We need a small single-acting air cylinder for our catalogue: a 25 mm bore, 5 mm stroke pusher for clamping, stopping and ejecting in tight fixtures. Our customers are small machine builders and lab workshops. They'll run it on ordinary filtered air, 1.5 to 10 bar, with a 15 bar proof test. Air thrust at 6 bar is 295 N, and the return may take no more than a tenth of that. Rate it for 14 kg along the axis at 100 mm/s, throttled by the customer, and 500 mm/s unloaded. With the air off, the bare rod must come back by itself. Customers guide any sideways load, and nobody should have to adjust the end stops.

It bolts to a plate behind it with two M5 cap screws put in from the front, 26 mm apart and 15.5 mm below the rod axis. Tooling screws into an M5 female thread in the rod, and air comes from above through an M5 fitting to ISO 16030. Our magnetic switches must read both ends of the stroke. They need a round-bottomed slot 3.8 mm wide and 5.9 deep, with a 3.1 neck. Keep it within 42 wide, 47 high and 48 long with the rod in, and under 170 g. It works from -20 to 80 °C. Some customers paint cars or build battery cells, so no copper-based metals and no PTFE.

We'll make about 5,000 a year. It's a mid-priced product: cost matters, but a leaking one costs us more. We have CNC lathes, mills and an assembly bench, and the usual local firms for castings, plastics, sheet work, profiles, springs, grinding and coatings, plus seal and fastener stockists.

## Design

The bore fixes the force. 25 mm gives 491 mm², so 6 bar gives 295 N and 10 bar gives 491 N. The return may take 29 N of that at most. At 1.5 bar the air gives only 74 N, which has to beat both the return and the seals. The 14 kg payload weighs 137 N, about half of what will be left at 6 bar, so it can be lifted as well as pushed. The hard limit is length: 48 mm with the rod in, for a piston that must carry a seal, a guide and a magnet.

**Where the return spring goes**

A coil spring round the rod is the plain answer. I choose 1.1 mm piano wire, 15 mm outside, with 3.5 active coils. The rate is 81,500 × 1.1⁴ / (8 × 13.9³ × 3.5) = 1.59 N/mm. From 24.4 free to 15 fitted it gives 15 N, and after 5.1 mm of travel 23 N. I estimate the greased seals at 4 N when cold, so the rod should come home.

If that spring stood in front of a flat piston, the body would grow by the depth of the pocket I would otherwise sink it into, 8.8 mm. Over the rod that makes 51.3 mm, which is too long. So the piston gets a deep pocket, and the collar that guides the rod has a tail reaching back inside the spring. At full stroke the tail stays 1.9 mm clear of the pocket's floor.

The length then adds up from the front: 8 mm of collar seat and front wall, 5.1 of travel, a 2.4 cushion, 12.9 of piston, another 2.4 cushion, a 4 mm cover, a 1.2 circlip and 1.5 of metal behind it. That is 37.5 mm of body, and the rod stands out 5 mm more. The extra 0.1 mm of travel is an allowance for tolerances.

**Which end opens**

The piston could go in from the front, with the rod's bearing in a removable cap. That would save the rear cover and its seal. But a 25 mm bore needs a 27 mm circlip with a 28.4 groove, and at the front that groove would come to about 1 mm from the counterbores for the M5 screw heads. At the rear only the 5.5 mm screw holes pass, and 3.3 mm is left. Loading from the rear also leaves a solid front wall, where the collar's hole is bored in line with the cylinder.

At 15 bar the cover pushes back with 1.5 × 531 mm² = 800 N. Behind the circlip, the shoulder sees 800 / (π × 28.4 × 1.5) = 6 MPa in shear. That 1.5 mm is less than the circlip standard asks for, but more would thin the metal between its groove and the air port.

The two seals fitted from behind have to pass the edges on their way in, so the housing steps down: mouth 27, cover seat 26, bore 25. The cover's O-ring stands 26.6 mm and passes the circlip groove without touching. The piston's lip stands 25.6 mm and passes the seat and the air passage in it. Each first touches metal on its own 30° lead-in. The 1.5 mm passage drops from the port into the seat, 0.5 mm behind the bore's lead-in and 0.6 mm ahead of the O-ring's groove, so no seal ever rubs over it.

**Guiding without bronze or PTFE**

Bronze bushes and PTFE-lined ones are ruled out. I run a ground 303 stainless rod, 9.95 mm, directly in a hard-anodised 6061-T6 collar bored 10. The two bearing lands span 12 mm with a grease groove between them. With 0.05 mm of play, the extended tip can wander about 0.16 mm in all. The collar is pressed in up to its flange. The spring pushes it forward with up to 23 N, so a snap ring sits 0.2 mm ahead of the flange in case the press fit slips.

The collar does the guiding when new. A split acetal ring on the piston touches the bore after 0.1 mm of sideways movement, while the piston's metal still has 0.3 mm to go. As the collar wears, aluminium still never rubs on aluminium.

**A piston in two halves**

The magnet and guide ring are trapped between two turned 6061-T6 halves, with 0.3 mm of play so that the clamping load never reaches the brittle magnet. An M4 × 10 countersunk screw pulls both halves onto the rod's shoulder. At 2 N m it clamps with roughly 2 / (0.2 × 0.004) = 2,500 N. A 7 × 1 O-ring round the spigot closes the leak past the screw. The piston seal is a bought polyurethane cup, 25 × 19 × 3.25, with its lips toward the air.

**Stopping 14 kg**

At 100 mm/s the payload brings ½ × 14 × 0.1² = 0.07 J. Unthrottled, 14 kg pushed level at 6 bar would reach about 0.4 m/s by the end of the stroke and bring over 1 J, so the throttle is a condition of the rating. Each end of the piston carries a 95 Shore A polyurethane ring standing 1.1 mm above the metal. I estimate 2,500 N/mm. At 10 bar, pushing level, the front one then gives 0.5 mm and peaks near 1,200 N, and at 80 °C it gives perhaps 0.9 mm. Pushing straight down, the payload's weight makes that 0.6 mm and 1,450 N, and hot it may use up the whole 1.1 mm. Metal would then strike metal, so the front cushion must stand higher or be stiffer when hot before release; 5.5 mm of length is spare. The screw sees about 1,000 N of the 1,450 N, well under its clamping load, but a metal knock would bring more.

The cushions need gaps in their faces. If an unbroken ring sealed against the cover, air would reach only the 83 mm² outside it. At 1.5 bar that is 12 N against 15 N of spring, and the piston would not start. Six gaps 2 mm wide let air into the middle.

**Making it**

At 5,000 a year an extrusion die pays for the housing. The undercut switch slots come with the 6063-T6 profile, and a flat about 9.4 mm wide along its crown seats the fitting's sealing ring. The lengths are sawn, milled and bored, then the bore is honed and the piece hard anodised. Milling from solid bar would mean undercutting two slots in every piece. Die casting risks pores in a wall that must hold air.

Rod, collar, piston halves and cover are turned, and all but the rod have the diameters that must run true cut in one chucking. Wiper, cushions and guide ring are moulded. The snap ring is stamped, because the lugs of a catalogue circlip would not fit round the collar's nose. Magnet, cup, O-rings, screw and circlip are bought.

Assembly runs from both ends. The wiper snaps into the collar, the collar is pressed in from the front, and the snap ring follows. The spring goes in from the rear, then the finished piston and rod. A puller in the rod's M5 thread holds the piston forward while cover and circlip go in. Service is the same in reverse, with 9 mm flats to hold the rod. There are no cables in the cylinder, and a plain 3 mm hole vents the spring side.

**Against the request**

- Bore and stroke: bore met, 25 mm. The stroke is drawn as 5.1 mm, but five faces held to 0.05 mm and two moulded cushions can eat more than the spare 0.1. That stack must be worked out, and the travel raised if it falls below 5.
- Thrust and return loss: met, 295 N from the air, less 23 N (8%).
- Payload: met for force at 6 bar, 272 N against 137 N. Lifting it takes (137 + 23 + 4) / 49.1 = 3.3 bar; whether the lifting rating may start there is still to be asked. The cushions are to be tested once the front one is changed, above all hot and pushing down at 10 bar.
- 500 mm/s unloaded: to be tested. It needs 245 cm³/s through 1.77 mm², about 139 m/s.
- Stroke at 1.5 bar, and return of the bare rod: 51 N is left going out and 15 N coming home. Both to be tested at -20 °C.
- 15 bar proof: stresses stay under half of yield, with 6 MPa behind the circlip, 1.5 × 13 / 3.3 = 6 MPa under the switch slots and about 1.25 × 1.5 × 13² / 4² = 20 MPa in the cover, against 170 MPa or more; leakage to be tested.
- End stops: met, nothing to adjust.
- Size: met, 38 wide, 42 high, 42.5 long with the rod in, against 42, 47 and 48.
- Mass: met, about 145 g against 170. The housing is 37.3 cm³ × 2.7 = 101 g of it.
- Mounting, rod thread, port and switch slots: met, with holes 26 mm apart and 15.5 below the axis, M5 in rod and port, and slots 3.8 wide, 5.9 deep and 3.1 at the neck.
- Switching at both ends: to be tested, with 4.3 mm between magnet and slot.
- -20 to 80 °C: to be tested, mainly the hot cushions.
- No copper-based metals or PTFE: met, and the grease is free of PTFE too.
- Price: not costed.

When air fails the rod retracts, so a clamp lets go and a lifted load comes down. The catalogue must therefore demand a mechanical hold on the customer's machine wherever that could hurt someone.

Some limits I accept. The spring returns the rod but isn't meant to drag 14 kg back. The vent has no filter, so this is not a cylinder for wet or dusty places. Sideways load belongs on the customer's guide, because the two guides sit close together at full stroke.

design.py (build123d, millimetres) builds the pieces and their assembly, and ends with product, the parts list, where each made piece names the folder of its shop programs. Its other words: bodies: what moves as one, the first standing still; joins: how the copies of a body hold; joints: a tree, each at 0 in the pose drawn; holds_by: the pair that keeps a setting, or hand, or load; flexible: thin and springy; stops: copies that meet at the end of a range; springs: their two ends; order: each copy with the way it comes from, and how far; show: about six seconds of the product at work; stands: false if it is held, hung or bolted down; mounted: what a wall, door or bench holds; part_of: the larger machine; yearly: how many are made in a year; spec: the ratings, loads, sizes and flows of such a product; drives: what moves each axis; tools: tool points with their payload; tolerances: datums, sizes and fits that matter, by piece.

FILE: design.py
"""Single-acting short-stroke cylinder: 25 bore, 5 stroke, female rod thread, magnet piston."""

import math

from build123d import *


# A name that ends in _Y is a depth behind the front face, with the rod retracted.

# Ratings
BORE = 25
STROKE = 5
TRAVEL = STROKE + 0.1
PISTON_AREA = math.pi * BORE**2 / 4
RATED_BAR, TOP_BAR = 6, 10
TOP_SPEED = 500  # unloaded; with the full payload the machine throttles it to 100, which brings 0.07 J to a cushion
PAYLOAD_KG = 14  # pushed or lifted along the axis: half of the thrust at the rated pressure

# Extruded profile of the housing
WIDTH, HEIGHT, LENGTH = 38, 42, 37.5
AXIS_HEIGHT = 21.5
CROWN_R = 55
CROWN_CUT = 0.2  # leaves a flat land for the sealing ring of the M5 fitting
CORNER_R = 0.3
SLOT_LEAN = 10  # C-slots for position switches, radial to the crown
SLOT_NECK, SLOT_NECK_DEPTH = 3.1, 3.1
SLOT_WIDTH, SLOT_DEPTH = 3.8, 5.9
SLOT_R = 0.15
TOP = HEIGHT - AXIS_HEIGHT

# Mounting holes for two ISO 4762 M5 screws
MOUNT_PITCH, MOUNT_HEIGHT = 26, 6
MOUNT_D = 5.5
MOUNT_CBORE_D, MOUNT_CBORE_DEPTH = 10, 5.7
MOUNT_DROP = AXIS_HEIGHT - MOUNT_HEIGHT

# Supply port, M5 to ISO 16030, and the vent of the spring chamber
M5, M5_PITCH, M5_CORE = 5, 0.8, 4.2
PORT_Y = LENGTH - 6
PORT_THREAD, PORT_DEPTH = 5, 6.2
PASSAGE_D = 1.5
PASSAGE_Y = PORT_Y - 1.25  # opens behind the bore's lead-in and ahead of the cover's O-ring, where no seal rubs
VENT_D, VENT_Y = 3, 10

# Edges and fits
LEAD_IN = 0.3
EDGE = 0.2
SEAL_LEAD, SEAL_LEAD_ANGLE = 0.75, 30  # where a seal enters its bore
SEAL_LEAD_SLOPE = math.tan(math.radians(SEAL_LEAD_ANGLE))
SEAL_LEAD_RISE = SEAL_LEAD * SEAL_LEAD_SLOPE
SLIP_FIT = 0.03
COATED_FIT = 0.08  # between two anodised faces
PRESS_FIT = 0.05  # 0.014 at the least
END_PLAY = 0.2
DRILL_POINT = 118

# Snap ring at the front
RECESS_D = 19.3
RING_T, RING_GROOVE_W = 1.2, 1.3
SNAP_RING_Y = 2.4
SNAP_RING_ID = 16.7
SNAP_GROOVE_D = 19.9  # as deep as the ring can be closed for without a set
SNAP_SPREAD = 0.2  # the free ring is so much larger, and presses into its groove
SNAP_GAP, SNAP_SLANT = 40, 40  # degrees
SNAP_TIP_R = 0.2  # a punch has no sharp corner

# Piston rod
ROD_SIZE = 10
ROD_D = ROD_SIZE - 0.05  # running fit; the collar's bore closes 0.01 as it is pressed in
ROD_OUT = 5
ROD_EDGE = 0.15
FLATS, FLATS_LENGTH = 9, 4  # for a 9 mm spanner
ROD_CSINK_D = 6
ROD_CBORE_D, ROD_CBORE_DEPTH = 5.3, 1.9
ROD_THREAD = 12
ROD_DRILLED = 15.5
SPIGOT_SIZE = 7
SPIGOT_D, SPIGOT_LENGTH = SPIGOT_SIZE - SLIP_FIT, 3.8
M4, M4_PITCH, M4_CORE, M4_CLEAR = 4, 0.7, 3.3, 4.5
SPIGOT_CBORE_D, SPIGOT_CBORE_DEPTH = M4_CLEAR, 2  # clears the screw's shank, whose thread may end three pitches short of the head
SPIGOT_THREAD, SPIGOT_DRILLED = 9, 10.5

# Collar, the rod's bearing: pressed in until its flange seats, and secured by the snap ring
COLLAR_Y = 0.3
NOSE_D, NOSE_ROOT_D, NOSE_R = 15, 15.4, 0.5
NOSE_LENGTH = SNAP_RING_Y + RING_T + END_PLAY - COLLAR_Y
MOUTH_D, MOUTH_EDGE = 11.8, 0.1
MOUTH_DEPTH = 1.8
WIPER_GROOVE_D, WIPER_GROOVE_W = 13.2, 1.6
FLANGE_D, FLANGE_T = RECESS_D - 0.3, 1  # clear of the recess: only the pilot centres the collar
PILOT_SIZE = 17
PILOT_D = PILOT_SIZE + PRESS_FIT
FRONT_WALL_Y = 8
TAIL_D, TAIL_LENGTH = 12.2, 8
GREASE_GROOVE_D, GREASE_GROOVE_Y = 10.6, 6  # as wide as the wiper's groove
RECESS_DEPTH = COLLAR_Y + NOSE_LENGTH + FLANGE_T
COLLAR_SEAT = FRONT_WALL_Y - COLLAR_Y
COLLAR_LENGTH = COLLAR_SEAT + TAIL_LENGTH

# Wiper of 85 Shore A, drawn free: its lip stands into the rod
WIPER_LIP_D, WIPER_TIP_D = ROD_D - 0.25, 10.4
WIPER_NECK_OD, WIPER_CONE_LENGTH, WIPER_LIP_LENGTH = MOUTH_D - 0.1, 0.8, 1.2
WIPER_NECK_ID, WIPER_EDGE_LENGTH = 10.3, 0.5
WIPER_HEEL_ID, WIPER_HEEL_W = 10.6, WIPER_GROOVE_W - 0.1
WIPER_LENGTH = WIPER_LIP_LENGTH + WIPER_HEEL_W
WIPER_Y = COLLAR_Y + MOUTH_DEPTH - WIPER_LIP_LENGTH

# Return spring with closed and ground ends: 15 N retracted, 23 N extended.
SPRING_WIRE, SPRING_OD, SPRING_COILS = 1.1, 15, 3.5
SPRING_FREE, SPRING_FITTED = 24.4, 15
SHEAR_MODULUS = 81500
SPRING_RATE = SHEAR_MODULUS * SPRING_WIRE**4 / (8 * (SPRING_OD - SPRING_WIRE) ** 3 * SPRING_COILS)
SHOULDER_Y = FRONT_WALL_Y + SPRING_FITTED
ROD_SHOULDER = ROD_OUT + SHOULDER_Y
ROD_LENGTH = ROD_SHOULDER + SPIGOT_LENGTH

# Rear cover, held by a DIN 472 27 x 1.2 circlip.
# The housing steps down from mouth to seat to bore, so that each seal first touches it on its own lead-in.
CIRCLIP_SIZE, CIRCLIP_GROOVE_D = 27, 28.4  # the O-ring, 26.6 outside, passes clear of the groove
CIRCLIP_MARGIN = 1.5  # 0.6 under the standard's, to clear the port; it bears 4 kN against 0.8 at the proof pressure
CIRCLIP_BACK, CIRCLIP_LUG, CIRCLIP_EYE = 2.9, 3.8, 2
CIRCLIP_ECCENTRIC, CIRCLIP_EYE_ANGLE = 0.7, 20  # the lugs are drawn round
COVER_SIZE = 26  # the lip seal passes clear of the seat and of the passage in it
COVER_D, COVER_T = COVER_SIZE - COATED_FIT, 4
COVER_RIM_D = 26.5  # bears on the circlip; the cone ahead of it stops on the O-ring's ramp
COVER_ORING, COVER_CORD = 23, 1.5
ORING_SQUEEZE = 0.2
COVER_GROOVE_D, COVER_GROOVE_W = COVER_SIZE - 2 * COVER_CORD * (1 - ORING_SQUEEZE), 1.9
COVER_LAND = 0.8  # ahead of the O-ring
COVER_HUB_D, COVER_HUB_H = 16, 2.4
BORE_END_Y = 29
CIRCLIP_Y = LENGTH - CIRCLIP_MARGIN - RING_T
CIRCLIP_GROOVE_Y = LENGTH - CIRCLIP_MARGIN - RING_GROOVE_W
RAMP_Y = CIRCLIP_GROOVE_Y - SEAL_LEAD
COVER_Y = CIRCLIP_Y - COVER_T
COVER_CONE_START = RAMP_Y + END_PLAY - COVER_Y - COATED_FIT / 2 / SEAL_LEAD_SLOPE
COVER_CONE_END = COVER_CONE_START + (COVER_RIM_D - COVER_D) / 2 / SEAL_LEAD_SLOPE

# Cushions of 95 Shore A, each snapped behind a bead on the piston and standing 1.1 above it.
CUSHION_OD, CUSHION_ID, CUSHION_H = 23, 18.6, 2.4
CUSHION_LIP = 0.7
CUSHION_PADS, CUSHION_GAP, CUSHION_PAD_H = 6, 2, 0.8  # air passes between the pads
CUSHION_DRAFT = 0.1
NECK_D, NECK_W = 17.4, 0.8
BEAD_D, HUB_H = 18.4, 1.3

# Piston, front half: carries the guide ring and the magnet; the spring's pocket runs on in a boss that lies in the rear half
PISTON_D, PISTON_FLANGE_T = BORE - 0.8, 1.2
POCKET_D, POCKET_FLOOR = SPRING_OD + 0.6, 1.2
BOSS_D, BOSS_PLAY = 17.2, 0.2  # only the boss's end bears on the rear half
MAGNET_OD, MAGNET_ID, MAGNET_W = 24, 19, 3
CARRIER_D = MAGNET_ID - 0.2
GUIDE_OD, GUIDE_ID, GUIDE_W = BORE - 0.1, CARRIER_D + 0.1, 2.5
GUIDE_SPLIT = 1.5  # takes up the acetal's growth with heat
GUIDE_FLAT_R = GUIDE_OD / 2 - 0.5  # one flat at the gate and one at the split
STACK_PLAY = 0.3  # the screw never bears on the brittle magnet
FRONT_CUSHION_Y = FRONT_WALL_Y + TRAVEL + CUSHION_H
PISTON_FRONT_Y = FRONT_CUSHION_Y - HUB_H
MAGNET_Y = FRONT_CUSHION_Y + PISTON_FLANGE_T
GUIDE_Y = MAGNET_Y + MAGNET_W + STACK_PLAY / 2  # next to the seal, which it keeps centred
PISTON_REAR_Y = MAGNET_Y + MAGNET_W + GUIDE_W + STACK_PLAY
SPLIT_Y = SHOULDER_Y + POCKET_FLOOR
BOSS_SEAT = SPLIT_Y - PISTON_REAR_Y
BOSS_LENGTH = BOSS_SEAT + BOSS_PLAY
CARRIER_LENGTH = SPLIT_Y - BOSS_LENGTH - MAGNET_Y
PISTON_FRONT_LENGTH = SPLIT_Y - PISTON_FRONT_Y

# Piston, rear half: carries the lip seal, and is screwed to the rod
REAR_CUSHION_Y = COVER_Y - CUSHION_H
PISTON_REAR_BODY = REAR_CUSHION_Y - PISTON_REAR_Y
PISTON_REAR_LENGTH = PISTON_REAR_BODY + HUB_H
BOSS_SEAT_D = BOSS_D + BOSS_PLAY
SEAL_GROOVE_D, SEAL_GROOVE_W = 19, 3.5  # for a 25 x 19 x 3.25 piston cup
SEAL_LAND = (PISTON_REAR_BODY - SEAL_GROOVE_W) / 2
SPIGOT_CORD = 1
GLAND_D, GLAND_DEPTH = SPIGOT_SIZE + 2 * SPIGOT_CORD * (1 - ORING_SQUEEZE), 1.4
SOCKET_DEPTH = BOSS_SEAT + SPIGOT_LENGTH - POCKET_FLOOR + END_PLAY  # the screw clamps the halves before the spigot bottoms
SCREW_LENGTH, SCREW_HEAD_D = 10, 2.24 * M4  # ISO 10642 M4
SCREW_CSINK_D = 9.1
SCREW_Y = PISTON_REAR_Y + PISTON_REAR_LENGTH - (SCREW_CSINK_D - SCREW_HEAD_D) / 2

# Lip seal, a bought pneumatic piston cup, drawn free: both lips stand into the faces that they press on
SEAL_H, SEAL_HEEL_H = 3.25, 1.2
SEAL_HEEL_OD, SEAL_HEEL_ID = BORE - 0.6, SEAL_GROOVE_D
SEAL_LIP_OD, SEAL_LIP_ID, SEAL_LIP_T = BORE + 0.6, SEAL_GROOVE_D - 0.4, 0.6
SEAL_KNEE_D, SEAL_EDGE_H = BORE - 0.4, 0.5  # a long lip with a narrow edge, for low friction
SEAL_ROOT_T = 0.7


def section(*points, plane=Plane.XZ):
    """Half section of a round piece, from (diameter, place along the axis) points."""
    return plane * Face(Wire.make_polygon([(d / 2, z) for d, z in points]))


def band(outer, inner, start, width, plane=Plane.XZ):
    """Half section of a plain ring, step or groove."""
    return section((inner, start), (outer, start), (outer, start + width), (inner, start + width), plane=plane)


def rims(piece, *places):
    """The circular edges at the given (diameter, z) places."""
    circles = piece.edges().filter_by(GeomType.CIRCLE)
    return [e for e in circles if any(abs(2 * e.radius - d) < 1e-3 and abs(e.arc_center.Z - z) < 1e-3 for d, z in places)]


def drill_tip(d):
    """Length of a twist drill's point."""
    return d / 2 / math.tan(math.radians(DRILL_POINT / 2))


def tapped_hole(d, core, thread, drilled, mouth=0, way=1):
    """Half section of a blind tapped hole."""
    points = [(0, 0), (d, 0), (d, thread), (core, thread), (core, drilled), (0, drilled + drill_tip(core))]
    return section(*[(across, mouth + way * depth) for across, depth in points])


def housing_profile():
    """The extruded section, about the cylinder's axis."""
    crown = Pos(0, TOP + CROWN_CUT - CROWN_R)
    with BuildSketch() as slot:
        with Locations((0, CROWN_R)):
            Rectangle(SLOT_NECK, 2 * SLOT_NECK_DEPTH)
        bottom_centre = CROWN_R - SLOT_DEPTH + SLOT_WIDTH / 2
        with Locations((0, bottom_centre)):
            Rectangle(SLOT_WIDTH, CROWN_R - SLOT_NECK_DEPTH - bottom_centre, align=(Align.CENTER, Align.MIN))
        with BuildLine():
            bottom = CenterArc((0, bottom_centre), SLOT_WIDTH / 2, 180, 180)
            Line(bottom @ 0, bottom @ 1)
        make_face()
        fillet(slot.vertices().group_by(Axis.Y)[-2], SLOT_R)
    with BuildSketch() as profile:
        with Locations((0, -AXIS_HEIGHT)):
            Rectangle(WIDTH, HEIGHT, align=(Align.CENTER, Align.MIN))
        with Locations(crown * Rot(0, 0, -90)):
            Circle(CROWN_R, mode=Mode.INTERSECT)
        fillet([v for v in profile.vertices() if abs(v.X) > WIDTH / 2 - 1e-3], CORNER_R)
        blank = profile.vertices()
        with Locations(*[crown * Rot(0, 0, lean) for lean in (SLOT_LEAN, -SLOT_LEAN)]):
            add(slot.sketch, mode=Mode.SUBTRACT)
        fillet([v for v in profile.vertices() if v.Y > TOP - SLOT_NECK_DEPTH / 2 and all(v.distance_to(b) > 1e-3 for b in blank)], SLOT_R)
    return profile.sketch


def make_housing():
    """Origin on the cylinder's axis, in the front face."""
    with BuildPart() as housing:
        extrude(Plane.XZ * housing_profile(), LENGTH, dir=(0, 1, 0))
        # Collar recess, pilot hole, bore, cover seat and mouth, with their lead-ins
        bores = section(
            (0, 0), (RECESS_D + 2 * EDGE, 0), (RECESS_D, EDGE), (RECESS_D, RECESS_DEPTH),
            (PILOT_SIZE + 2 * LEAD_IN, RECESS_DEPTH), (PILOT_SIZE, RECESS_DEPTH + LEAD_IN), (PILOT_SIZE, FRONT_WALL_Y),
            (BORE, FRONT_WALL_Y), (BORE, BORE_END_Y - SEAL_LEAD), (BORE + 2 * SEAL_LEAD_RISE, BORE_END_Y),
            (COVER_SIZE, BORE_END_Y), (COVER_SIZE, RAMP_Y), (COVER_SIZE + 2 * SEAL_LEAD_RISE, CIRCLIP_GROOVE_Y),
            (CIRCLIP_SIZE, CIRCLIP_GROOVE_Y), (CIRCLIP_SIZE, LENGTH - LEAD_IN), (CIRCLIP_SIZE + 2 * LEAD_IN, LENGTH), (0, LENGTH),
            plane=Plane.XY)
        revolve(bores, Axis.Y, mode=Mode.SUBTRACT)
        # Grooves for the snap ring and the circlip
        revolve(band(SNAP_GROOVE_D, 0, SNAP_RING_Y, RING_GROOVE_W, Plane.XY), Axis.Y, mode=Mode.SUBTRACT)
        revolve(band(CIRCLIP_GROOVE_D, 0, CIRCLIP_GROOVE_Y, RING_GROOVE_W, Plane.XY), Axis.Y, mode=Mode.SUBTRACT)
        # Mounting holes
        with Locations(Plane.XZ), Locations((0, -MOUNT_DROP)), GridLocations(MOUNT_PITCH, 0, 2, 1):
            CounterBoreHole(MOUNT_D / 2, MOUNT_CBORE_D / 2, MOUNT_CBORE_DEPTH)
        # Supply port, its passage, and the vent
        with Locations((0, PORT_Y, TOP)):
            CounterBoreHole(M5_CORE / 2, M5 / 2, PORT_THREAD, depth=PORT_DEPTH)
        with Locations((0, PASSAGE_Y, TOP)):
            Hole(PASSAGE_D / 2, TOP)
        with Locations((0, VENT_Y, TOP)):
            Hole(VENT_D / 2, TOP)
    return housing.part


def make_collar():
    """z runs from the nose to the tail, which centres the spring."""
    flange_end = NOSE_LENGTH + FLANGE_T
    groove_end = MOUTH_DEPTH + WIPER_GROOVE_W
    with BuildPart() as collar:
        revolve(section((0, 0), (NOSE_D, 0), (NOSE_ROOT_D, NOSE_LENGTH), (FLANGE_D, NOSE_LENGTH), (FLANGE_D, flange_end), (PILOT_D, flange_end),
                        (PILOT_D, COLLAR_SEAT), (TAIL_D, COLLAR_SEAT), (TAIL_D, COLLAR_LENGTH), (0, COLLAR_LENGTH)), Axis.Z)
        Hole(ROD_SIZE / 2)
        revolve(band(MOUTH_D, 0, 0, groove_end), Axis.Z, mode=Mode.SUBTRACT)
        revolve(band(WIPER_GROOVE_D, 0, MOUTH_DEPTH, WIPER_GROOVE_W), Axis.Z, mode=Mode.SUBTRACT)
        revolve(band(GREASE_GROOVE_D, 0, GREASE_GROOVE_Y - COLLAR_Y, WIPER_GROOVE_W), Axis.Z, mode=Mode.SUBTRACT)
        fillet(rims(collar, (NOSE_D, 0)), NOSE_R)
        chamfer(rims(collar, (MOUTH_D, 0)), MOUTH_EDGE)
        chamfer(rims(collar, (PILOT_D, COLLAR_SEAT), (TAIL_D, COLLAR_LENGTH), (ROD_SIZE, COLLAR_LENGTH)), LEAD_IN)
        chamfer(rims(collar, (FLANGE_D, flange_end)), EDGE)
    return collar.part


def make_wiper():
    """z runs from the lip to the heel, which snaps into the collar."""
    with BuildPart() as wiper:
        revolve(section((WIPER_LIP_D, 0), (WIPER_TIP_D, 0), (WIPER_NECK_OD, WIPER_CONE_LENGTH), (WIPER_NECK_OD, WIPER_LIP_LENGTH),
                        (WIPER_GROOVE_D, WIPER_LIP_LENGTH), (WIPER_GROOVE_D, WIPER_LENGTH), (WIPER_HEEL_ID, WIPER_LENGTH),
                        (WIPER_NECK_ID, WIPER_EDGE_LENGTH)), Axis.Z)
    return wiper.part


def snap_ring_outline(spread=0):
    """Plain ring for a bore; its gap lies toward -y, and both ends slant the same way."""
    inner, outer = SNAP_RING_ID + spread, SNAP_GROOVE_D + spread
    tips = [Vector(0, -inner / 2).rotate(Axis.Z, turn) for turn in (SNAP_GAP / 2, -SNAP_GAP / 2)]
    cuts = [tip.normalized().rotate(Axis.Z, -SNAP_SLANT) * (outer - inner) for tip in tips]
    with BuildSketch() as outline:
        Circle(outer / 2)
        Circle(inner / 2, mode=Mode.SUBTRACT)
        Polygon((0, 0), tips[1], tips[1] + cuts[1], tips[0] + cuts[0], tips[0], align=None, mode=Mode.SUBTRACT)
        fillet([v for v in outline.vertices() if v.Y < -inner / 4], SNAP_TIP_R)
    return outline.sketch


def make_snap_ring():
    """As it sits in its groove."""
    with BuildPart() as ring:
        extrude(snap_ring_outline(), RING_T, dir=(0, 0, 1))
    return ring.part


def make_piston_rod():
    """z runs from the working end to the spigot."""
    with BuildPart() as rod:
        revolve(section((0, 0), (ROD_D, 0), (ROD_D, ROD_SHOULDER), (SPIGOT_D, ROD_SHOULDER), (SPIGOT_D, ROD_LENGTH), (0, ROD_LENGTH)), Axis.Z)
        chamfer(rims(rod, (ROD_D, 0), (ROD_D, ROD_SHOULDER)), ROD_EDGE)
        chamfer(rims(rod, (SPIGOT_D, ROD_LENGTH)), LEAD_IN)
        # M5 thread behind a guarding counterbore
        revolve(tapped_hole(M5, M5_CORE, ROD_THREAD, ROD_DRILLED), Axis.Z, mode=Mode.SUBTRACT)
        revolve(section((0, 0), (ROD_CSINK_D, 0), (ROD_CBORE_D, (ROD_CSINK_D - ROD_CBORE_D) / 2), (ROD_CBORE_D, ROD_CBORE_DEPTH),
                        (0, ROD_CBORE_DEPTH + drill_tip(ROD_CBORE_D))), Axis.Z, mode=Mode.SUBTRACT)
        # M4 thread for the piston screw, behind a counterbore for the screw's run-out
        revolve(tapped_hole(M4, M4_CORE, SPIGOT_THREAD, SPIGOT_DRILLED, ROD_LENGTH, -1), Axis.Z, mode=Mode.SUBTRACT)
        floor = ROD_LENGTH - SPIGOT_CBORE_DEPTH
        revolve(section((0, ROD_LENGTH), (SPIGOT_CBORE_D, ROD_LENGTH), (SPIGOT_CBORE_D, floor), (0, floor - drill_tip(SPIGOT_CBORE_D))), Axis.Z, mode=Mode.SUBTRACT)
        chamfer(rims(rod, (SPIGOT_CBORE_D, ROD_LENGTH)), EDGE)
        # Spanner flats, their front edges broken like the rim
        flat = FLATS / 2
        with BuildSketch(Plane.YZ):
            Polygon((flat - ROD_EDGE, 0), (ROD_SIZE, 0), (ROD_SIZE, FLATS_LENGTH), (flat, FLATS_LENGTH), (flat, ROD_EDGE), align=None)
            mirror(about=Plane.YZ)
        extrude(amount=ROD_SIZE, both=True, mode=Mode.SUBTRACT)
    return rod.part


def make_piston_front():
    """z runs from the cushion's bead to the boss, which meets the rear half."""
    step = HUB_H + PISTON_FLANGE_T
    boss = step + CARRIER_LENGTH
    floor = PISTON_FRONT_LENGTH - POCKET_FLOOR
    with BuildPart() as piston:
        revolve(section((0, 0), (BEAD_D, 0), (BEAD_D, HUB_H), (PISTON_D, HUB_H), (PISTON_D, step), (CARRIER_D, step), (CARRIER_D, boss),
                        (BOSS_D, boss), (BOSS_D, PISTON_FRONT_LENGTH), (0, PISTON_FRONT_LENGTH)), Axis.Z)
        revolve(band(BEAD_D, NECK_D, HUB_H, -NECK_W), Axis.Z, mode=Mode.SUBTRACT)
        revolve(band(POCKET_D, 0, 0, floor), Axis.Z, mode=Mode.SUBTRACT)
        Hole(SPIGOT_SIZE / 2)
        chamfer(rims(piston, (BEAD_D, 0), (POCKET_D, 0), (PISTON_D, HUB_H), (SPIGOT_SIZE, floor), (CARRIER_D, boss), (BOSS_D, PISTON_FRONT_LENGTH)), LEAD_IN)
    return piston.part


def make_piston_rear():
    """z runs from the face next to the guide ring to the cushion's bead."""
    with BuildPart() as piston:
        revolve(section((0, 0), (PISTON_D, 0), (PISTON_D, PISTON_REAR_BODY), (BEAD_D, PISTON_REAR_BODY), (BEAD_D, PISTON_REAR_LENGTH),
                        (0, PISTON_REAR_LENGTH)), Axis.Z)
        revolve(band(BEAD_D, NECK_D, PISTON_REAR_BODY, NECK_W), Axis.Z, mode=Mode.SUBTRACT)
        revolve(band(PISTON_D, SEAL_GROOVE_D, SEAL_LAND, SEAL_GROOVE_W), Axis.Z, mode=Mode.SUBTRACT)
        # Seat for the front half's boss, gland of the O-ring, and socket for the rod's spigot
        revolve(band(BOSS_SEAT_D, 0, 0, BOSS_SEAT), Axis.Z, mode=Mode.SUBTRACT)
        revolve(band(GLAND_D, 0, BOSS_SEAT, GLAND_DEPTH), Axis.Z, mode=Mode.SUBTRACT)
        revolve(band(SPIGOT_SIZE, 0, 0, SOCKET_DEPTH), Axis.Z, mode=Mode.SUBTRACT)
        with Locations((0, 0, PISTON_REAR_LENGTH)):
            CounterSinkHole(M4_CLEAR / 2, SCREW_CSINK_D / 2, counter_sink_angle=90)
        chamfer(rims(piston, (BEAD_D, PISTON_REAR_LENGTH), (PISTON_D, 0), (PISTON_D, PISTON_REAR_BODY)), LEAD_IN)
        chamfer(rims(piston, (BOSS_SEAT_D, 0), (GLAND_D, BOSS_SEAT)), EDGE)
    return piston.part


def make_piston_seal():
    """U-cup; z runs from the heel to the lips."""
    with BuildPart() as seal:
        revolve(section((SEAL_HEEL_ID, 0), (SEAL_HEEL_OD, 0), (SEAL_KNEE_D, SEAL_H - SEAL_EDGE_H), (SEAL_LIP_OD, SEAL_H),
                        (SEAL_LIP_ID, SEAL_H), (SEAL_HEEL_ID, SEAL_HEEL_H)), Axis.Z)
        # The hollow in which the air spreads the lips
        revolve(section((SEAL_HEEL_ID + 2 * SEAL_ROOT_T, SEAL_HEEL_H), (SEAL_HEEL_OD - 2 * SEAL_ROOT_T, SEAL_HEEL_H),
                        (SEAL_KNEE_D - 2 * SEAL_LIP_T, SEAL_H - SEAL_EDGE_H), (SEAL_LIP_OD - 2 * SEAL_LIP_T, SEAL_H),
                        (SEAL_LIP_ID + 2 * SEAL_LIP_T, SEAL_H)), Axis.Z, mode=Mode.SUBTRACT)
    return seal.part


def make_cushion():
    """Lies on the piston at z = 0, with its pads up."""
    with BuildPart() as cushion:
        revolve(section((NECK_D, 0), (CUSHION_OD, 0), (CUSHION_OD - 2 * CUSHION_DRAFT, CUSHION_H), (CUSHION_ID + 2 * CUSHION_DRAFT, CUSHION_H),
                        (CUSHION_ID, CUSHION_LIP), (NECK_D, CUSHION_LIP)), Axis.Z)
        with BuildSketch(Plane.XY.offset(CUSHION_H)):
            with PolarLocations((CUSHION_OD + CUSHION_ID) / 4, CUSHION_PADS, start_angle=90):
                Rectangle(CUSHION_OD - CUSHION_ID, CUSHION_GAP)
        extrude(amount=-CUSHION_PAD_H, mode=Mode.SUBTRACT)
    return cushion.part


def make_guide_ring():
    """The second guide: it keeps the piston's aluminium off the bore."""
    with BuildPart() as ring:
        revolve(band(GUIDE_OD, GUIDE_ID, 0, GUIDE_W), Axis.Z)
        chamfer(rims(ring, (GUIDE_OD, 0), (GUIDE_OD, GUIDE_W)), LEAD_IN)
        with BuildSketch():
            with PolarLocations(GUIDE_FLAT_R, 2):
                Rectangle(GUIDE_W, GUIDE_OD / 2, align=(Align.MIN, Align.CENTER))
            Rectangle(GUIDE_OD, GUIDE_SPLIT, align=(Align.MAX, Align.CENTER))
        extrude(amount=GUIDE_W, mode=Mode.SUBTRACT)
    return ring.part


def make_magnet():
    with BuildPart() as magnet:
        revolve(band(MAGNET_OD, MAGNET_ID, 0, MAGNET_W), Axis.Z)
    return magnet.part


def make_return_spring():
    with BuildPart() as spring:
        revolve(band(SPRING_OD, SPRING_OD - 2 * SPRING_WIRE, 0, SPRING_FITTED), Axis.Z)
    return spring.part


def make_piston_screw():
    """ISO 10642 M4 x 10; origin in the top of the head."""
    head, key, socket_depth = (SCREW_HEAD_D - M4) / 2, 2.5, 1.5
    with BuildPart() as screw:
        revolve(section((0, 0), (0, -SCREW_LENGTH), (M4, -SCREW_LENGTH), (M4, -head), (SCREW_HEAD_D, 0)), Axis.Z)
        chamfer(rims(screw, (M4, -SCREW_LENGTH)), (M4 - M4_CORE) / 2)
        with BuildSketch():
            RegularPolygon(key / 2, 6, major_radius=False)
        extrude(amount=-socket_depth, mode=Mode.SUBTRACT)
    return screw.part


def make_rear_cover():
    """z runs from the face that the cushion meets to the hub, by which the cover is handled."""
    with BuildPart() as cover:
        revolve(section((0, 0), (COVER_D, 0), (COVER_D, COVER_CONE_START), (COVER_RIM_D, COVER_CONE_END), (COVER_RIM_D, COVER_T),
                        (COVER_HUB_D, COVER_T), (COVER_HUB_D, COVER_T + COVER_HUB_H), (0, COVER_T + COVER_HUB_H)), Axis.Z)
        revolve(band(COVER_D, COVER_GROOVE_D, COVER_LAND, COVER_GROOVE_W), Axis.Z, mode=Mode.SUBTRACT)
        chamfer(rims(cover, (COVER_D, 0), (COVER_HUB_D, COVER_T + COVER_HUB_H)), LEAD_IN)
    return cover.part


def make_circlip():
    """DIN 472 27 x 1.2, as it sits in its groove, with its lugs toward -y."""
    eye_circle = (CIRCLIP_GROOVE_D - CIRCLIP_LUG) / 2
    eyes = [Vector(0, -eye_circle).rotate(Axis.Z, turn) for turn in (CIRCLIP_EYE_ANGLE, -CIRCLIP_EYE_ANGLE)]
    with BuildPart() as clip:
        with BuildSketch():
            Circle(CIRCLIP_GROOVE_D / 2)
            with Locations((0, -CIRCLIP_ECCENTRIC)):
                Circle(CIRCLIP_GROOVE_D / 2 - CIRCLIP_BACK + CIRCLIP_ECCENTRIC, mode=Mode.SUBTRACT)
            Polygon((0, 0), 2 * eyes[1], 2 * eyes[0], align=None, mode=Mode.SUBTRACT)
            with Locations(*eyes):
                Circle(CIRCLIP_LUG / 2)
                Circle(CIRCLIP_EYE / 2, mode=Mode.SUBTRACT)
        extrude(amount=RING_T)
    return clip.part


def make_o_ring(bore, cord):
    with BuildPart() as ring:
        Torus((bore + cord) / 2, cord / 2)
    return ring.part


def on_axis(y):
    return [0, y, AXIS_HEIGHT]


def rearward(y):
    """Places a round piece on the cylinder's axis, its z pointing to the rear."""
    return Location(on_axis(y), (-90, 0, 0))


def forward(y):
    return Location(on_axis(y), (90, 0, 0))


if __name__ == "__main__":
    cushion = make_cushion()
    assembly = Compound(children=[
        Location(on_axis(0)) * make_housing(),  # Housing-1
        rearward(COLLAR_Y) * make_collar(),  # Collar-1
        rearward(WIPER_Y) * make_wiper(),  # Wiper-1
        rearward(SNAP_RING_Y) * make_snap_ring(),  # Snap ring-1
        rearward(FRONT_WALL_Y) * make_return_spring(),  # Return spring-1
        rearward(-ROD_OUT) * make_piston_rod(),  # Piston rod-1
        rearward(PISTON_FRONT_Y) * make_piston_front(),  # Piston front-1
        rearward(MAGNET_Y) * make_magnet(),  # Magnet-1
        rearward(GUIDE_Y) * make_guide_ring(),  # Guide ring-1
        rearward(SPLIT_Y + GLAND_DEPTH / 2) * make_o_ring(SPIGOT_SIZE, SPIGOT_CORD),  # Spigot O-ring-1
        rearward(PISTON_REAR_Y) * make_piston_rear(),  # Piston rear-1
        rearward(PISTON_REAR_Y + SEAL_LAND) * make_piston_seal(),  # Piston seal-1
        rearward(SCREW_Y) * make_piston_screw(),  # Piston screw, thread lock-1
        forward(FRONT_CUSHION_Y) * cushion,  # Cushion-1
        rearward(REAR_CUSHION_Y) * cushion,  # Cushion-2
        rearward(COVER_Y) * make_rear_cover(),  # Rear cover-1
        rearward(COVER_Y + COVER_LAND + COVER_GROOVE_W / 2) * make_o_ring(COVER_ORING, COVER_CORD),  # Cover O-ring-1
        rearward(CIRCLIP_Y) * make_circlip(),  # Circlip-1
    ])


def thrust(bar):
    """Newtons at the rod at full stroke: the air's force less the spring's."""
    return round(bar / 10 * PISTON_AREA - SPRING_RATE * (SPRING_FREE - SPRING_FITTED + TRAVEL))


FRONT, REAR = [0, -1, 0], [0, 1, 0]
SCREW = "Piston screw, thread lock"

product = {
    "name": "Short-stroke pneumatic cylinder, single-acting, 25 mm bore, 5 mm stroke",
    "yearly": 5000,
    "pieces": {
        # The bore is honed; then the whole piece takes a thin, undyed hard anodic layer
        "Housing": {"folder": "housing", "material": "aluminium 6063-T6", "finish": "anodised aluminium"},
        "Collar": {"folder": "collar", "material": "aluminium 6061-T6", "finish": "anodised aluminium"},
        "Wiper": {"folder": "wiper", "material": "TPU", "finish": "black rubber"},
        "Return spring": {"folder": "return_spring", "material": "spring steel", "finish": "zinc steel"},
        "Piston rod": {"folder": "piston_rod", "material": "stainless steel 303", "finish": "stainless steel"},
        "Piston front": {"folder": "piston_front", "material": "aluminium 6061-T6", "finish": "aluminium"},
        "Piston rear": {"folder": "piston_rear", "material": "aluminium 6061-T6", "finish": "aluminium"},
        "Guide ring": {"folder": "guide_ring", "material": "acetal (POM)", "finish": "white plastic"},
        "Cushion": {"folder": "cushion", "material": "TPU", "finish": "blue rubber"},
        "Rear cover": {"folder": "rear_cover", "material": "aluminium 6061-T6", "finish": "anodised aluminium"},
        "Snap ring": {"folder": "snap_ring", "material": "spring steel", "finish": "blackened steel", "flexible": True},
        "Piston seal": {"bought": f"pneumatic piston U-cup {BORE} x {SEAL_GROOVE_D} x {SEAL_H}, polyurethane", "material": "TPU", "finish": "blue rubber"},
        "Circlip": {"bought": f"circlip DIN 472 {CIRCLIP_SIZE} x {RING_T}, phosphated", "material": "spring steel", "finish": "blackened steel", "flexible": True},
        "Magnet": {"bought": f"ring magnet {MAGNET_OD} x {MAGNET_ID} x {MAGNET_W}, bonded NdFeB, magnetised axially",
                   "material": "bonded NdFeB", "finish": "dark grey paint", "grams": 3},
        SCREW: {"bought": f"ISO10642 M{M4}x{SCREW_LENGTH}"},
        "Spigot O-ring": {"bought": f"ORING {SPIGOT_SIZE}x{SPIGOT_CORD}", "material": "rubber NBR"},
        "Cover O-ring": {"bought": f"ORING {COVER_ORING}x{COVER_CORD}", "material": "rubber NBR"},
    },
    "bodies": {
        "barrel": ["Housing-1"],
        "piston rings": ["Piston seal-1", "Guide ring-1"],
        "piston and rod": ["Piston rod-1", "Piston front-1", "Piston rear-1", "Magnet-1", "Spigot O-ring-1", f"{SCREW}-1", "Cushion-1", "Cushion-2"],
    },
    "joins": [
        ["Collar-1", "Housing-1", "press"],
        ["Snap ring-1", "Housing-1", "snap"],
        ["Circlip-1", "Housing-1", "snap"],
        ["Wiper-1", "Collar-1", "snap"],
        ["Cushion-1", "Piston front-1", "snap"],
        ["Cushion-2", "Piston rear-1", "snap"],
    ],
    # Only the stroke is driven. Nothing keys the rod, so a spanner turns it, and the piston with it.
    # Piston and rod slide and turn as one in bore and collar, and the rings may slip on either side
    "joints": [
        {"name": "stroke", "type": "slide", "on": "barrel", "moves": "piston rings", "at": on_axis(GUIDE_Y), "axis": FRONT, "range": [0, TRAVEL]},
        {"name": "rod spin", "type": "hinge", "on": "piston rings", "moves": "piston and rod", "at": on_axis(GUIDE_Y), "axis": FRONT,
         "holds_by": ["Piston seal-1", "Piston rear-1"]},
    ],
    "stops": [
        {"joint": "stroke", "at": 0, "between": ["Cushion-2", "Rear cover-1"]},
        {"joint": "stroke", "at": TRAVEL, "between": ["Cushion-1", "Housing-1"]},
    ],
    "springs": [{"copy": "Return spring-1", "from": ["barrel", on_axis(FRONT_WALL_Y)], "to": ["piston and rod", on_axis(SHOULDER_Y)]}],
    # Supply: air at 1.5 to 10 bar from the machine's 3/2 valve, by the M5 port and its passage to the rear chamber.
    # The spring chamber breathes through the vent. There are no electrics: position switches are accessories.
    "drives": [{"joint": "stroke", "by": ["Housing-1", "Piston seal-1"], "rated": thrust(RATED_BAR), "peak": thrust(TOP_BAR), "speed": TOP_SPEED, "brake": False}],
    # The payload is borne along the axis only; a guide of the machine takes what acts across the rod
    "tools": [{"on": "Piston rod-1", "at": on_axis(-ROD_OUT), "payload_kg": PAYLOAD_KG}],
    # Bore, rod and seals get a film of grease that is free of PTFE. The piston screw takes 2 N m, with the rod held by its flats.
    # A puller in the rod's M5 thread draws the piston in against the spring, and holds it at full stroke until the circlip is seated.
    "order": [
        {"put": ["Housing-1"]},
        {"group": "bearing", "steps": [{"put": ["Collar-1"]}, {"put": ["Wiper-1"], "from": FRONT, "travel": 6}]},
        {"put": ["@bearing"], "from": FRONT, "travel": 20},
        {"put": ["Snap ring-1"], "from": FRONT, "travel": 8},
        {"put": ["Return spring-1"], "from": REAR, "travel": 35},
        {"group": "moving parts", "steps": [
            {"put": ["Piston rod-1"]},
            {"group": "front half", "steps": [
                {"put": ["Piston front-1"]},
                {"put": ["Cushion-1"], "from": FRONT, "travel": 6},
                {"put": ["Magnet-1"], "from": REAR, "travel": 10},
                {"put": ["Guide ring-1"], "from": REAR, "travel": 8}]},
            {"put": ["@front half"], "from": REAR, "travel": 16},
            {"put": ["Spigot O-ring-1"], "from": REAR, "travel": 8},
            {"group": "rear half", "steps": [
                {"put": ["Piston rear-1"]},
                {"put": ["Piston seal-1"], "from": REAR, "travel": 10},
                {"put": ["Cushion-2"], "from": REAR, "travel": 6}]},
            {"put": ["@rear half"], "from": REAR, "travel": 8},
            {"put": [f"{SCREW}-1"], "from": REAR, "travel": 14}]},
        {"put": ["@moving parts"], "from": REAR, "travel": 48},
        {"group": "closure", "steps": [{"put": ["Rear cover-1"]}, {"put": ["Cover O-ring-1"], "from": FRONT, "travel": 6}]},
        {"put": ["@closure"], "from": REAR, "travel": 12},
        {"put": ["Circlip-1"], "from": REAR, "travel": 8},
    ],
    "show": 2 * [
        {"move": {"stroke": TRAVEL}, "seconds": 0.6},
        {"move": {"stroke": TRAVEL}, "seconds": 0.9},
        {"move": {"stroke": 0}, "seconds": 0.9},
        {"move": {"stroke": 0}, "seconds": 0.6},
    ],
    "stands": False,
    "mounted": ["Housing-1"],
    "part_of": "clamping fixture",
    # Limits hold for the finished piece: anodised faces are cut with room for their layer.
    "tolerances": {
        "Housing": {"general": "ISO 2768-mK", "datums": [[WIDTH / 2 - 2, LENGTH, 0], [BORE / 2, SHOULDER_Y, 0], [0, LENGTH / 2, -AXIS_HEIGHT]], "features": [
            {"at": [BORE / 2, SHOULDER_Y, 0], "size": "H8", "ra": 0.4},
            {"at": [PILOT_SIZE / 2, FRONT_WALL_Y - 1, 0], "size": "H7", "position": 0.03},
            {"at": [COVER_SIZE / 2, COVER_Y + COVER_T / 2, 0], "size": "H8", "position": 0.05, "ra": 0.8},
            {"at": [RECESS_D / 2, SNAP_RING_Y / 2, 0], "size": "H10"},
            {"at": [SNAP_GROOVE_D / 2, SNAP_RING_Y + RING_T / 2, 0], "size": "H10"},
            {"at": [CIRCLIP_SIZE / 2, LENGTH - CIRCLIP_MARGIN / 2, 0], "size": "H10"},
            {"at": [CIRCLIP_GROOVE_D / 2, CIRCLIP_Y + RING_T / 2, 0], "size": "H10"},
            {"at": [PASSAGE_D / 2, PASSAGE_Y, (COVER_SIZE / 2 + TOP - PORT_DEPTH) / 2], "position": 0.2},
            {"at": [(RECESS_D + SNAP_GROOVE_D) / 4, SNAP_RING_Y, 0], "place": 0.05},
            {"at": [(RECESS_D + PILOT_SIZE) / 4, RECESS_DEPTH, 0], "place": 0.05},
            {"at": [(BORE + PILOT_SIZE) / 4, FRONT_WALL_Y, 0], "place": 0.05},
            {"at": [(CIRCLIP_SIZE + CIRCLIP_GROOVE_D) / 4, CIRCLIP_Y + RING_T, 0], "place": 0.05}]},
        "Collar": {"general": "ISO 2768-fH", "datums": [[(FLANGE_D + PILOT_D) / 4, 0, NOSE_LENGTH + FLANGE_T], [PILOT_D / 2, 0, COLLAR_SEAT - 1]], "features": [
            {"at": [PILOT_D / 2, 0, COLLAR_SEAT - 1], "size": "h7"},
            {"at": [ROD_SIZE / 2, 0, COLLAR_SEAT + TAIL_LENGTH / 2], "size": "H8", "position": 0.03, "ra": 0.8},
            {"at": [ROD_SIZE / 2, 0, NOSE_LENGTH + FLANGE_T], "size": "H8", "position": 0.03, "ra": 0.8},
            {"at": [MOUTH_D / 2, 0, MOUTH_DEPTH / 2], "size": "H9"},
            {"at": [WIPER_GROOVE_D / 2, 0, MOUTH_DEPTH + WIPER_GROOVE_W / 2], "size": "H9"},
            {"at": [FLANGE_D / 2, 0, NOSE_LENGTH + FLANGE_T / 2], "size": "h9"}]},
        "Piston rod": {"general": "ISO 2768-mK", "datums": [[(ROD_D + SPIGOT_D) / 4, 0, ROD_SHOULDER], [ROD_D / 2, 0, ROD_SHOULDER / 2]], "features": [
            {"at": [ROD_D / 2, 0, ROD_SHOULDER / 2], "size": "h7", "ra": 0.2},
            {"at": [SPIGOT_D / 2, 0, ROD_SHOULDER + SPIGOT_LENGTH / 2], "size": "h7", "position": 0.03, "ra": 0.8},
            {"at": [(SPIGOT_D + M4) / 4, 0, ROD_LENGTH], "place": 0.05}]},
        "Piston front": {"general": "ISO 2768-fH", "datums": [[(BOSS_D + SPIGOT_SIZE) / 4, 0, PISTON_FRONT_LENGTH], [SPIGOT_SIZE / 2, 0, PISTON_FRONT_LENGTH - POCKET_FLOOR / 2]], "features": [
            {"at": [SPIGOT_SIZE / 2, 0, PISTON_FRONT_LENGTH - POCKET_FLOOR / 2], "size": "H7"},
            {"at": [CARRIER_D / 2, 0, PISTON_FRONT_LENGTH / 2], "size": "h8", "position": 0.03},
            {"at": [BOSS_D / 2, 0, PISTON_FRONT_LENGTH - BOSS_LENGTH / 2], "size": "h9"},
            {"at": [NECK_D / 2, 0, HUB_H - NECK_W / 2], "size": "h10"},
            {"at": [(PISTON_D + CARRIER_D) / 4, 0, HUB_H + PISTON_FLANGE_T], "place": 0.05},
            {"at": [(PISTON_D + BEAD_D) / 4, 0, HUB_H], "place": 0.05}]},
        "Piston rear": {"general": "ISO 2768-fH", "datums": [[(BOSS_D + GLAND_D) / 4, 0, BOSS_SEAT], [SPIGOT_SIZE / 2, 0, SOCKET_DEPTH - 0.5]], "features": [
            {"at": [SPIGOT_SIZE / 2, 0, SOCKET_DEPTH - 0.5], "size": "H8"},
            {"at": [GLAND_D / 2, 0, BOSS_SEAT + GLAND_DEPTH / 2], "size": "H8", "position": 0.03, "ra": 0.8},
            {"at": [SEAL_GROOVE_D / 2, 0, PISTON_REAR_BODY / 2], "size": "h9", "position": 0.05, "ra": 0.8},
            {"at": [BOSS_SEAT_D / 2, 0, BOSS_SEAT / 2], "size": "H9"},
            {"at": [NECK_D / 2, 0, PISTON_REAR_BODY + NECK_W / 2], "size": "h10"},
            {"at": [(PISTON_D + BEAD_D) / 4, 0, PISTON_REAR_BODY], "place": 0.05}]},
        "Rear cover": {"general": "ISO 2768-fH", "datums": [[(COVER_RIM_D + COVER_HUB_D) / 4, 0, COVER_T], [COVER_D / 2, 0, COVER_LAND - EDGE]], "features": [
            {"at": [COVER_D / 2, 0, COVER_LAND - EDGE], "size": "h8"},
            {"at": [COVER_D / 2, 0, COVER_CONE_START - EDGE], "size": "h8"},
            {"at": [COVER_GROOVE_D / 2, 0, COVER_LAND + COVER_GROOVE_W / 2], "size": "h8", "position": 0.03, "ra": 0.8},
            {"at": [COVER_HUB_D / 4, 0, 0], "place": 0.05}]},
    },
    "spec": {
        "size": [WIDTH, LENGTH + ROD_OUT, HEIGHT],
        "grams": 145,
        "celsius": [-20, 80],
        "mates": [["Housing-1", "M5"], ["Piston rod-1", "M5"]],
        # Theoretical thrust, as such cylinders are rated: before the seals' friction.
        "work": [{"drive": "stroke", "by": "fluid", "out": "stroke", "travel": STROKE, "newtons": thrust(RATED_BAR),
                  "rated": round(RATED_BAR / 10 * PISTON_AREA)}],
        "loads": [{"in": "Housing-1", "bar": TOP_BAR}, {"on": "Piston rod-1", "newtons": thrust(TOP_BAR), "way": REAR, "at": on_axis(-ROD_OUT)}],
        # Port to rear chamber; on between the cushion's pads to the middle of the seated piston; spring chamber to vent.
        "flows": [
            {"of": "air", "bar": TOP_BAR, "in": [0, PORT_Y, HEIGHT - 1], "out": [0, COVER_Y - CUSHION_H / 2, AXIS_HEIGHT + (BORE + CUSHION_OD) / 4], "bore": 1},
            {"of": "air", "bar": TOP_BAR, "in": [0, PORT_Y, HEIGHT - 1], "out": on_axis((SCREW_Y + COVER_Y) / 2), "bore": 0.5},
            {"of": "air", "bar": 0, "in": [0, VENT_Y, AXIS_HEIGHT + BORE / 2 - 2], "out": [0, VENT_Y, HEIGHT - 1], "bore": 2},
        ],
    },
}
